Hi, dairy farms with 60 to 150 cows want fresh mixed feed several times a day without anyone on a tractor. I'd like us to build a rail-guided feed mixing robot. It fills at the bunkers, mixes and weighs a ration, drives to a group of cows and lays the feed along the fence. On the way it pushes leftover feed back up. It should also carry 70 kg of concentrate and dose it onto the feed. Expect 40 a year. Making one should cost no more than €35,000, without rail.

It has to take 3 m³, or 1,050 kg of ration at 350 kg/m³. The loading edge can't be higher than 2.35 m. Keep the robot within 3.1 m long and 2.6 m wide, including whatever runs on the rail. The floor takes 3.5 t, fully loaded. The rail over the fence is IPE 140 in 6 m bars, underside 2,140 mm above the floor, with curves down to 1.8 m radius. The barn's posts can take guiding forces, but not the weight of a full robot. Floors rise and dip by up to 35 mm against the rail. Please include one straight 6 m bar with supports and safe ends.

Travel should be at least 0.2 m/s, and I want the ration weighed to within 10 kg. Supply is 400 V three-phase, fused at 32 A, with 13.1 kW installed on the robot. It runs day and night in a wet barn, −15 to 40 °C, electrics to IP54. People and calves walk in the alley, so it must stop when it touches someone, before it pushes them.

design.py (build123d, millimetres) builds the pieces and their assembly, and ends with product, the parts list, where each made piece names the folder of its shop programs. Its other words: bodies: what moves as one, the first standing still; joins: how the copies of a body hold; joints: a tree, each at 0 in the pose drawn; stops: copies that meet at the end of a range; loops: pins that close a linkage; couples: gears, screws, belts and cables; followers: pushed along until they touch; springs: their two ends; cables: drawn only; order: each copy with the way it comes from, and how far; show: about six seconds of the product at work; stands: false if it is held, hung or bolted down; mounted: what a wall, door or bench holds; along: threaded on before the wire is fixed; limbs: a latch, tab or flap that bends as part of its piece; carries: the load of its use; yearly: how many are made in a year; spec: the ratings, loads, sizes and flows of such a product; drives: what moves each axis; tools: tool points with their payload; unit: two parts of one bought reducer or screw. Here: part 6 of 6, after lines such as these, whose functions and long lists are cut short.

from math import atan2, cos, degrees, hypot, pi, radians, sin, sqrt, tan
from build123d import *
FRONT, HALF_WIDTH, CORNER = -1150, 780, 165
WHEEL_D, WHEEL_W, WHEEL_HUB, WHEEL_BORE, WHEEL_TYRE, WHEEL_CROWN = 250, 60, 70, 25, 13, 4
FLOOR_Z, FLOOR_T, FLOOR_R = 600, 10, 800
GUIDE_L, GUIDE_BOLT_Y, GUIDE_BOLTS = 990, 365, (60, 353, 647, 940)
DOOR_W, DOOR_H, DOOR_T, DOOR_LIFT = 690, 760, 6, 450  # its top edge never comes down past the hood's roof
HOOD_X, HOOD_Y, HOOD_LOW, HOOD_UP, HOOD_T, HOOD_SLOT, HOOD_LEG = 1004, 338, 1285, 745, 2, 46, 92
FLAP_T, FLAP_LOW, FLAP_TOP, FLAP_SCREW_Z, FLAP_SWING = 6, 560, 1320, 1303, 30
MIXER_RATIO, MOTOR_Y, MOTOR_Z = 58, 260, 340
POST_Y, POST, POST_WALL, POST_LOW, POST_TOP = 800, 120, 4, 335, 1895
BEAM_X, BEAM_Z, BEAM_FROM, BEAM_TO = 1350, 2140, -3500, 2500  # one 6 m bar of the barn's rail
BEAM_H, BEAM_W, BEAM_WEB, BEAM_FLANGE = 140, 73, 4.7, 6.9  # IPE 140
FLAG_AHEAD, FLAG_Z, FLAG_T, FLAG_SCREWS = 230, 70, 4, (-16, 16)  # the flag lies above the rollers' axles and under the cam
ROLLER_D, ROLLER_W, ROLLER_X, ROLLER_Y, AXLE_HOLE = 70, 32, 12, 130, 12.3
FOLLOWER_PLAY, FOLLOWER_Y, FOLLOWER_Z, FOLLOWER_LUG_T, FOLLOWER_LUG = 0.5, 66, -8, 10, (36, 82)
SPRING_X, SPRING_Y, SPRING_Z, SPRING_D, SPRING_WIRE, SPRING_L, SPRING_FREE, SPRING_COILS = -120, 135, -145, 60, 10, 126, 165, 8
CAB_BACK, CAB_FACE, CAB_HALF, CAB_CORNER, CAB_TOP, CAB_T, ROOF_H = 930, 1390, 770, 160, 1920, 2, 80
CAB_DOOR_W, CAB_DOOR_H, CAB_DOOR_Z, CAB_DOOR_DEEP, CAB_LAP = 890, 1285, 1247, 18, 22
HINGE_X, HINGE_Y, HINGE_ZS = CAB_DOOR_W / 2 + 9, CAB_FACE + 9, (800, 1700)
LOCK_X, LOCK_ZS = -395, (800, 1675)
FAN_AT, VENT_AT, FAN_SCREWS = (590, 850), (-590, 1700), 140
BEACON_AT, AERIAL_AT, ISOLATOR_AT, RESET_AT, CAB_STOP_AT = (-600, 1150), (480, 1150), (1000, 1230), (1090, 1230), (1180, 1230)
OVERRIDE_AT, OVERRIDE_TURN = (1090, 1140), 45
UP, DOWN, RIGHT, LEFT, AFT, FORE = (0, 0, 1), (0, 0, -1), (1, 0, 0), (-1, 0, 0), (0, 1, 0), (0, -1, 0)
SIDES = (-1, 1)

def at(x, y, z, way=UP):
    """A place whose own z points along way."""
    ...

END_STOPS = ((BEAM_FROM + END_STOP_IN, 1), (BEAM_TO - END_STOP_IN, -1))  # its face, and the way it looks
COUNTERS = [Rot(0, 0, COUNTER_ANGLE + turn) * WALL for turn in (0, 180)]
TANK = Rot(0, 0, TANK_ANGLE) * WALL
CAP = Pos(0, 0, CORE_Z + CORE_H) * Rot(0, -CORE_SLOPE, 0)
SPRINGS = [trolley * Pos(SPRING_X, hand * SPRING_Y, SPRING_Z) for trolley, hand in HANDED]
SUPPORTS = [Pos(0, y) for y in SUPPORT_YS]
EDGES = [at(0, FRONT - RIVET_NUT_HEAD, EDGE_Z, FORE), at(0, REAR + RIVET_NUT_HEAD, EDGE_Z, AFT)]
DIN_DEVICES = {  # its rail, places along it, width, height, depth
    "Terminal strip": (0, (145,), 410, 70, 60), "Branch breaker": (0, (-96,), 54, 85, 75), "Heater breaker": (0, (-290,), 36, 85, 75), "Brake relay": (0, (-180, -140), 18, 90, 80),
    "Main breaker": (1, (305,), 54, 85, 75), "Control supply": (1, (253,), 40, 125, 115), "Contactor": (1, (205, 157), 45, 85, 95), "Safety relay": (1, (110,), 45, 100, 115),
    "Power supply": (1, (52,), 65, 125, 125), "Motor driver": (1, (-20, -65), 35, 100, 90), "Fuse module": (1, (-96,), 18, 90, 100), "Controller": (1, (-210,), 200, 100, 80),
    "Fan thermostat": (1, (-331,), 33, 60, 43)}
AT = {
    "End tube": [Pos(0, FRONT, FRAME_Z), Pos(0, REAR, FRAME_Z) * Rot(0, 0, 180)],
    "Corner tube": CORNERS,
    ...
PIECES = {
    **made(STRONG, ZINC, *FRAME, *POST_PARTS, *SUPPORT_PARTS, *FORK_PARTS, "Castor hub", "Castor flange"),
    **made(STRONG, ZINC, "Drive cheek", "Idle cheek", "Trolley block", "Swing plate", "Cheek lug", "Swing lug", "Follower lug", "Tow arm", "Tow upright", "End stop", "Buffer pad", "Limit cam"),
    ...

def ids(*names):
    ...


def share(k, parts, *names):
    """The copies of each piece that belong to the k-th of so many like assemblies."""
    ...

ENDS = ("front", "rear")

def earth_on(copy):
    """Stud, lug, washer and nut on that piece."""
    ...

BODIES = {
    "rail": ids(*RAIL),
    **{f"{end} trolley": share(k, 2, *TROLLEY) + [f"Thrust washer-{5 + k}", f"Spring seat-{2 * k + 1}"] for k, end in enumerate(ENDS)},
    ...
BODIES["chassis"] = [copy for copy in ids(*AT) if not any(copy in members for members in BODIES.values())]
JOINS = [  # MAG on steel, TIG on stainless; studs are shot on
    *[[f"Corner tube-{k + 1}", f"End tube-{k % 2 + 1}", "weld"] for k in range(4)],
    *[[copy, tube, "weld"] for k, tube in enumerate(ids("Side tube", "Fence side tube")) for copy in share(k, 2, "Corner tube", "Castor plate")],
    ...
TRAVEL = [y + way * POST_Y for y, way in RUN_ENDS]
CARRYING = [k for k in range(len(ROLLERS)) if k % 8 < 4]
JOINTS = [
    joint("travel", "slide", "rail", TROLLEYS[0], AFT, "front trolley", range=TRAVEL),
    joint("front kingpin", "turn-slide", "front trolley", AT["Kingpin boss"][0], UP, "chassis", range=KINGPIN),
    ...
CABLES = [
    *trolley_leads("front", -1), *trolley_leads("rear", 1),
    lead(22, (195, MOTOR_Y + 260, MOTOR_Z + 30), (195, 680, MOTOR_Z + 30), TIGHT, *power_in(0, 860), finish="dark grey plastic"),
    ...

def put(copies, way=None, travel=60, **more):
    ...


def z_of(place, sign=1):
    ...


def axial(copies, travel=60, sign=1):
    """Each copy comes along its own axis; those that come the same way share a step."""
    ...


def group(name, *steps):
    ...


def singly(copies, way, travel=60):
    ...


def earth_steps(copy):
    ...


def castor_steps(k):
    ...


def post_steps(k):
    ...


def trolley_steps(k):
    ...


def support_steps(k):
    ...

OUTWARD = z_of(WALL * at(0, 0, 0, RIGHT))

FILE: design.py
def guide_bolt_steps(under_hood):
    """The top bolts hold the guides alone; the others take the hood too."""
    def of(name, k):
        return [copy for copy, up in zip(share(k, 2, name), GUIDE_BOLTS) if (up < HOOD_UP) == under_hood]

    return [step for k, side in enumerate(SIDES) for step in (*axial(of("Guide washer", k)), *axial(of("Guide bolt", k)), put(of("Guide nut", k), path=[list(Vector(OUTWARD) * -20), [0, side * 40, 0], [400, 0, 0]]))]


FRAME_STEPS = [
    put("Side tube-1"), put("Corner tube-1", FORE), put("Corner tube-2", AFT), put("End tube-1", RIGHT), put("End tube-2", RIGHT), put("Corner tube-3", RIGHT), put("Corner tube-4", RIGHT), put("Fence side tube-1", RIGHT),
    put(ids("Long member"), UP, 200), put(ids("Castor plate"), UP, 200), *axial(ids("Doubler")), put(ids("Cell shelf", "Check lug", "Bumper wing"), UP, 200), put(ids("Front deck", "Rear deck", "Cable duct"), UP), put(ids("Post pad"), RIGHT),
    *singly(ids("Skirt hanger", "Pusher blade", "Pusher rib"), DOWN, 300), put(ids("Weld nut"), DOWN, 400), *axial(ids("Wear stud")), *earth_steps("Long member-2"), *axial(ids("Rivet nut")),
]
TUB_STEPS = [
    put("Tub floor-1"), put(ids("Gearbox seat", "Floor rib"), DOWN), put(ids("Tub foot"), DOWN), put("Outlet shell-1", UP), put("Plain shell-1", UP), put("Rim-1", UP),
    *[put(share(k, 2, name), z_of(place * at(0, 0, 0, RIGHT))) for k, place in enumerate(COUNTERS) for name in ("Counter knife cheek", "Counter knife cap")],
    put(ids("Front cheek", "Rear cheek"), RIGHT), put(ids("Lintel", "Actuator bracket"), OUTWARD), *earth_steps("Tub floor-1"),
    put(ids("Lifting eye"), UP, 200), put("Tank bracket-1", z_of(TANK * at(0, 0, 0, RIGHT))), put("Oil tank-1", z_of(TANK * at(0, 0, 0, RIGHT))), *axial(ids("Tank bolt"), 30),
    *[put(f"Counter knife-{k + 1}", z_of(place * at(0, 0, 0, RIGHT)), 220) for k, place in enumerate(COUNTERS)],
    *[put(share(k, 2, name), path=[list(Vector(z_of(AT[name][2 * k])) * 60), list(Vector(z_of(place * at(0, 0, 0, RIGHT))) * 500)]) for k, place in enumerate(COUNTERS) for name in ("Counter knife bolt", "Counter knife nut")],
    group("door", put("Door-1"), put("Door lug-1", OUTWARD)), put("@door", RIGHT, 200), put("Door guide-1", FORE), put("Door guide-2", AFT), *guide_bolt_steps(False),
    put(ids("Actuator housing", "Actuator rod"), OUTWARD), *axial(ids("Clevis bolt")), *axial(ids("Clevis nut")),
    put(ids("Gearbox housing", "Gearbox output", "Gearbox input"), DOWN, 620), *axial(ids("Gearbox bolt")), put("Slip clutch-1", AFT, 160),
    put(ids("Mixer motor", "Mixer motor cowl", "Mixer motor rotor"), AFT, 130), *axial(ids("Mixer motor bolt"), 70),
    *[put(f"Mixer motor nut-{k + 1}", path=[[0, 35, 0], [9 * place.position.X, 0, 0]]) for k, place in enumerate(AT["Mixer motor nut"])],
    group("hood", put("Outlet hood-1"), put("Front hood side-1", FORE), put("Rear hood side-1", AFT), *axial(ids("Curtain nut"), 20)), put("@hood", RIGHT, 250), *guide_bolt_steps(True),
    put("Side curtain-1", FORE), put("Side curtain-2", AFT), put("Outlet flap-1", RIGHT), *axial(ids("Curtain clamp")), *axial(ids("Curtain screw")),
    group("cap ring", put("Cap ring-1"), put("Lifting bar-1", z_of(CAP, -1))),
    group("auger", put("Core skirt-1"), put("Drive ring-1", UP), put("Auger core-1", UP), put("@cap ring", z_of(CAP), 80), put("Lower flight-1", DOWN, 500), put("Upper flight-1", UP, 700),
          put(ids("Flight brace"), DOWN), put("Kicker-1", UP), *axial(ids("Knife seat")), *axial(ids("Knife")), *axial(ids("Knife screw"), 30)),
    put("@auger", UP, 1500), *axial(ids("Drive ring bolt")), *axial(ids("Core cap")), *axial(ids("Cap bolt")),
]
HOPPER_STEPS = [
    put("Motor wall-1"), *axial(ids("Wall nut", "Level socket")), put("Trough-1", RIGHT), put("Hopper front-1", RIGHT), put("Hopper back-1", RIGHT), *singly(ids("Ledge", "Top rail", "Cover rail", "Spout wall"), RIGHT),
    put("Hopper foot-1", LEFT), put("Hopper foot-2", RIGHT), put(ids("Cover tab"), FORE), put("Dosing tube-1", RIGHT), put("Tube stay-1", RIGHT, 260), put("Spout-1", RIGHT),
]
CABINET_STEPS = [
    put("Cabinet back-1"), put(ids("Back nut", "Plate rail"), AFT), put(earth_on("Cabinet back-1")[0], AFT), put("Cabinet shell-1", AFT), put("Cabinet roof-1", UP),
    put(ids("Cabinet foot"), DOWN), put("Cabinet floor-1", DOWN), put(ids("Sealing lip", "Hinge pin half"), AFT),
    *[put(copy, path=[[0, 60, 0], [-200, 0, 0], [0, 450, 0]]) for copy in earth_on("Cabinet back-1")[1:]],
    put("Operator panel-1", LEFT), *[put(copy, path=[[450, 0, 0], [0, 400, 0]]) for copy in ids("Panel screw")],
    put("Cabinet heater-1", path=[[0, 200, 0], [350, 0, 0], [0, 300, 0]]), *axial(ids("Heater screw")),
    group("switchgear", put("Mounting plate-1"), *earth_steps("Mounting plate-1"), put(ids("DIN rail", "Mixer inverter", "Travel inverter", "Braking resistor", "Board standoff"), AFT), *axial(ids("Device screw")),
          put(ids(*DIN_DEVICES), AFT), put("Weighing board-1", AFT), *axial(ids("Board screw"))),
    put("@switchgear", AFT, 460), *axial(ids("Mounting plate bolt")),
    put(ids("Beacon", "Aerial"), UP), put(ids("Beacon nut", "Aerial nut"), DOWN), put(ids("Isolator handle", "Reset button"), LEFT), put(ids("Cabinet stop collar", "Cabinet stop button"), LEFT),
    put(ids("Override head", "Override key"), LEFT),
    *[put(copy, path=[[150, 0, 0], [0, CAB_FACE - 200 - y, 0], [300, 0, 0], [0, 300, 0]])
      for copy, (y, _) in zip(ids("Isolator body", "Reset nut", "Cabinet stop contacts", "Override contacts"), (ISOLATOR_AT, RESET_AT, CAB_STOP_AT, OVERRIDE_AT))],
    group("cabinet door", put("Cabinet door-1"), put(ids("Hinge socket half"), RIGHT), *earth_steps("Cabinet door-1"), put("Door seal-1", FORE),
          *[put([f"Lock barrel-{k}", f"Lock plug-{k}"], AFT) for k in (1, 2)], *axial(ids("Lock nut"))),
    put("@cabinet door", turn={"at": [HINGE_X, HINGE_Y, CAB_DOOR_Z], "axis": list(DOWN), "angle": 90}, path=[[0, 0, 30], [0, 200, 0]]),
    *[put(f"{name}-{k + 1}", path=[[0, -80, 0], [VENT_AT[0] - LOCK_X, 0, VENT_AT[1] - z], [0, CAB_BACK - CAB_FACE, 0]]) for name in ("Lock tongue", "Tongue screw") for k, z in enumerate(LOCK_ZS)],
    put(ids("Power entry plate", "Signal entry plate", "Filter fan", "Outlet filter"), FORE, 70), *axial(ids("Back screw")),
]
ROBOT_STEPS = [
    group("frame", *FRAME_STEPS), put("@frame"), put("Grommet-1", UP), *[put(f"Grommet-{k + 2}", path=[[0, -side * 20, 0], [0, 0, -300]]) for k, side in enumerate(SIDES)],
    *[step for k in range(4) for step in castor_steps(k)], *axial(ids("Castor bolt")),
    put("Skirt-1", LEFT, 300), *axial(ids("Skirt clamp")), *axial(ids("Skirt screw")), *axial(ids("Wear strip")), *axial(ids("Wear clamp")), *axial(ids("Wear nut")),
    *[put(share(k, 2, "Safety edge carrier", "Safety edge profile"), z_of(place)) for k, place in enumerate(EDGES)], *axial(ids("Safety edge screw")),
    put(ids("Load cell"), UP), *axial(ids("Load cell bolt")),
    group("tub", *TUB_STEPS, put(ids("Load mount"), DOWN)), put("@tub", UP, 420), *axial(ids("Load mount bolt")), put(ids("Check washer"), DOWN), *axial(ids("Check screw")),
    group("hopper", *HOPPER_STEPS), put("@hopper", FORE, 400), put(ids("Cover foot"), FORE, 150), put(ids("Hopper bolt"), path=[[0, 0, 125], [0, -400, 0]]),
    group("dosing screw", put("Spiral arbor-1"), put("Dosing spiral-1", RIGHT, 80)),
    group("dosing drive", put(ids("Dosing motor", "Dosing motor shaft")), put("@dosing screw", RIGHT), *axial(ids("Arbor set screw"))), put("@dosing drive", LEFT, 1200), *axial(ids("Dosing motor bolt", "Level sensor")),
    group("guard", put("Motor guard-1"), put("Guard end-1", FORE), put("Guard end-2", AFT)), put("@guard", LEFT, 170), *axial(ids("Guard screw")),
    put("Cover-1", FORE), *axial(ids("Cover screw", "Corner screw")), group("lid", put("Hopper lid-1"), put("Filling collar-1", UP)), put("@lid", UP),
    group("cabinet", *CABINET_STEPS), put("@cabinet", AFT, 480), *axial(ids("Cabinet bolt"), 540),
    *post_steps(0), *post_steps(1), *trolley_steps(0), *trolley_steps(1),
]
ORDER = [
    *[support_steps(k) for k in range(len(SUPPORTS))], put([f"@support {k + 1}" for k in range(len(SUPPORTS))]),
    put("Guide beam-1", DOWN), put(ids("Girder clip")[::2], LEFT), put(ids("Girder clip")[1::2], RIGHT), *axial(ids("Clip bolt")), *axial(ids("Clip nut"), 25), *axial(ids("Reference flag")), *axial(ids("Flag screw")),
    put(ids("Conductor hanger", "Conductor anchor"), DOWN), *axial(ids("Hanger nut")), put(ids("Conductor housing", "Conductor strip"), FORE, BEAM_TO - BEAM_FROM), *axial(ids("Anchor screw")),
    put("Conductor joint cap-1", UP, 100),
    group("robot", *ROBOT_STEPS), put("@robot", AFT, BEAM_TO - FRONT + 200),  # it is rolled onto the open end of the beam
    put(ids("Limit cam"), LEFT), *axial(ids("Cam bolt")),
    *[step for k, (end, (_, way)) in enumerate(zip(ENDS, END_STOPS)) for step in (group(f"{end} stop", put(f"End stop-{k + 1}"), put(f"Buffer pad-{k + 1}", (0, way, 0))), put(f"@{end} stop", (-way, 0, 0), 100))],
    *axial(ids("End stop bolt")), *axial(ids("End stop nut")), *axial(ids("Rail buffer")), put("Conductor end cap-1", FORE), put("Conductor end feed-1", AFT),
]


def run(y, auger, **more):
    """The robot stands at y; the floor wheels and rollers have rolled with it."""
    idlers = {f"floor wheel {k + 1}": WHEEL_D for k in range(4)} | {f"roller {k + 1}": ROLLER_D for k in CARRYING}
    return {"travel": y, "auger": auger, **{name: -degrees(2 * y / d) for name, d in idlers.items()}, **more}


product = {
    "name": "Rail-guided feed mixing robot, 3 m3",
    "yearly": 40,
    "pieces": PIECES,
    "bodies": BODIES,
    "joins": JOINS,
    "joints": JOINTS,
    "stops": [{"joint": "travel", "at": TRAVEL[k], "between": [f"Trolley block-{k + 1}", f"Rail buffer-{k + 1}"]} for k in range(2)],
    "loops": [{"between": ["rail", "rear trolley"], "type": "slot", "along": list(AFT), "at": [BEAM_X, POST_Y + side * FOLLOWER_Y, BEAM_Z + BEAM_FLANGE / 2], "axis": list(UP)} for side in SIDES],
    "couples": [
        {"follows": "mixer rotor", "drive": "auger", "ratio": MIXER_RATIO, "between": ["Gearbox input-1", "Gearbox output-1"], "unit": True},
        *[{"follows": f"{end} drive wheel", "drive": "travel", "friction": True, "between": [f"Drive wheel tyre-{k + 1}", "Guide beam-1"]} for k, end in enumerate(ENDS)],
    ],
    "followers": [{"joint": f"{end} limit lever", "between": [f"Limit switch lever-{k + 1}", f"Limit cam-{k + 1}"], "toward": -1} for k, end in enumerate(ENDS)],
    "limbs": [{"name": "outlet flap", "of": "Outlet flap-1", "box": [[HOOD_X - 1, -HOOD_Y - 20, FLAP_LOW - 1], [HOOD_X + FLAP_T + 1, HOOD_Y + 20, HOOD_LOW - 2]],
               "at": [HOOD_X + FLAP_T / 2, 0, HOOD_LOW - 2], "axis": list(FORE), "range": [0, FLAP_SWING]}],
    "springs": [{"copy": f"Traction spring-{k + 1}", "from": [f"{end} trolley", list(place.position)], "to": [f"{end} swing", list((place * Pos(0, 0, SPRING_L)).position)]}
                for k, (end, place) in enumerate(zip(ENDS, SPRINGS))],
    "drives": [
        # Both trolleys pull together, with 2.8 kN against a drag of 1 kN; each motor is listed on a joint of its own
        # The gearing gives 240 mm/s at most. From that the loaded robot stops in 50 mm (0.1 s for relay, contactors and brakes, then 1.1 m/s2), within the bumper's 78.
        {"joint": "travel", "by": ["Travel motor-1", "Travel motor shaft-1"], "rated": 1400, "peak": 2100, "speed": 240, "brake": True},
        {"joint": "rear drive wheel", "by": ["Travel motor-2", "Travel motor shaft-2"], "rated": 140, "peak": 210, "speed": 138, "brake": True},
        {"joint": "auger", "by": ["Mixer motor-1", "Mixer motor rotor-1"], "rated": 3900, "peak": 7000, "speed": 150},
        {"joint": "door", "by": ["Actuator housing-1", "Actuator rod-1"], "rated": 2500, "peak": 3000, "speed": 25, "brake": True},  # its screw locks itself
        {"joint": "dosing screw", "by": ["Dosing motor-1", "Dosing motor shaft-1"], "rated": 14, "peak": 19, "speed": 540},
    ],
    "tools": [{"on": "Tub floor-1", "at": [0, FLOOR_R / 2, FLOOR_Z], "payload_kg": 1050}],
    "carries": [{"on": ["Tub floor-1"], "newtons": 10300}],
    "cables": CABLES,
    "order": ORDER,
    "show": [
        {"move": run(0, -360, **{"dosing screw": -720}), "seconds": 1.2, "steady": True},
        {"move": run(TRAVEL[1] - FLAG_AHEAD, -720), "seconds": 1.3},
        {"move": run(TRAVEL[1] - FLAG_AHEAD, -900, door=DOOR_LIFT, **{"outlet flap": 18}), "seconds": 0.8},
        {"move": run(-1200, -1620), "seconds": 2.2, "steady": True},
        {"move": run(-1200, -1800, door=0, **{"outlet flap": 0}), "seconds": 0.8},
    ],
    "stands": False,
    "mounted": ids("Column foot"),
    "spec": {"grams": 1900000, "volts": 400, "watts": 13100, "ip": 54, "hot": {"Cabinet heater-1": 60}, "use": "barn, wet", "celsius": [-15, 40]},
}
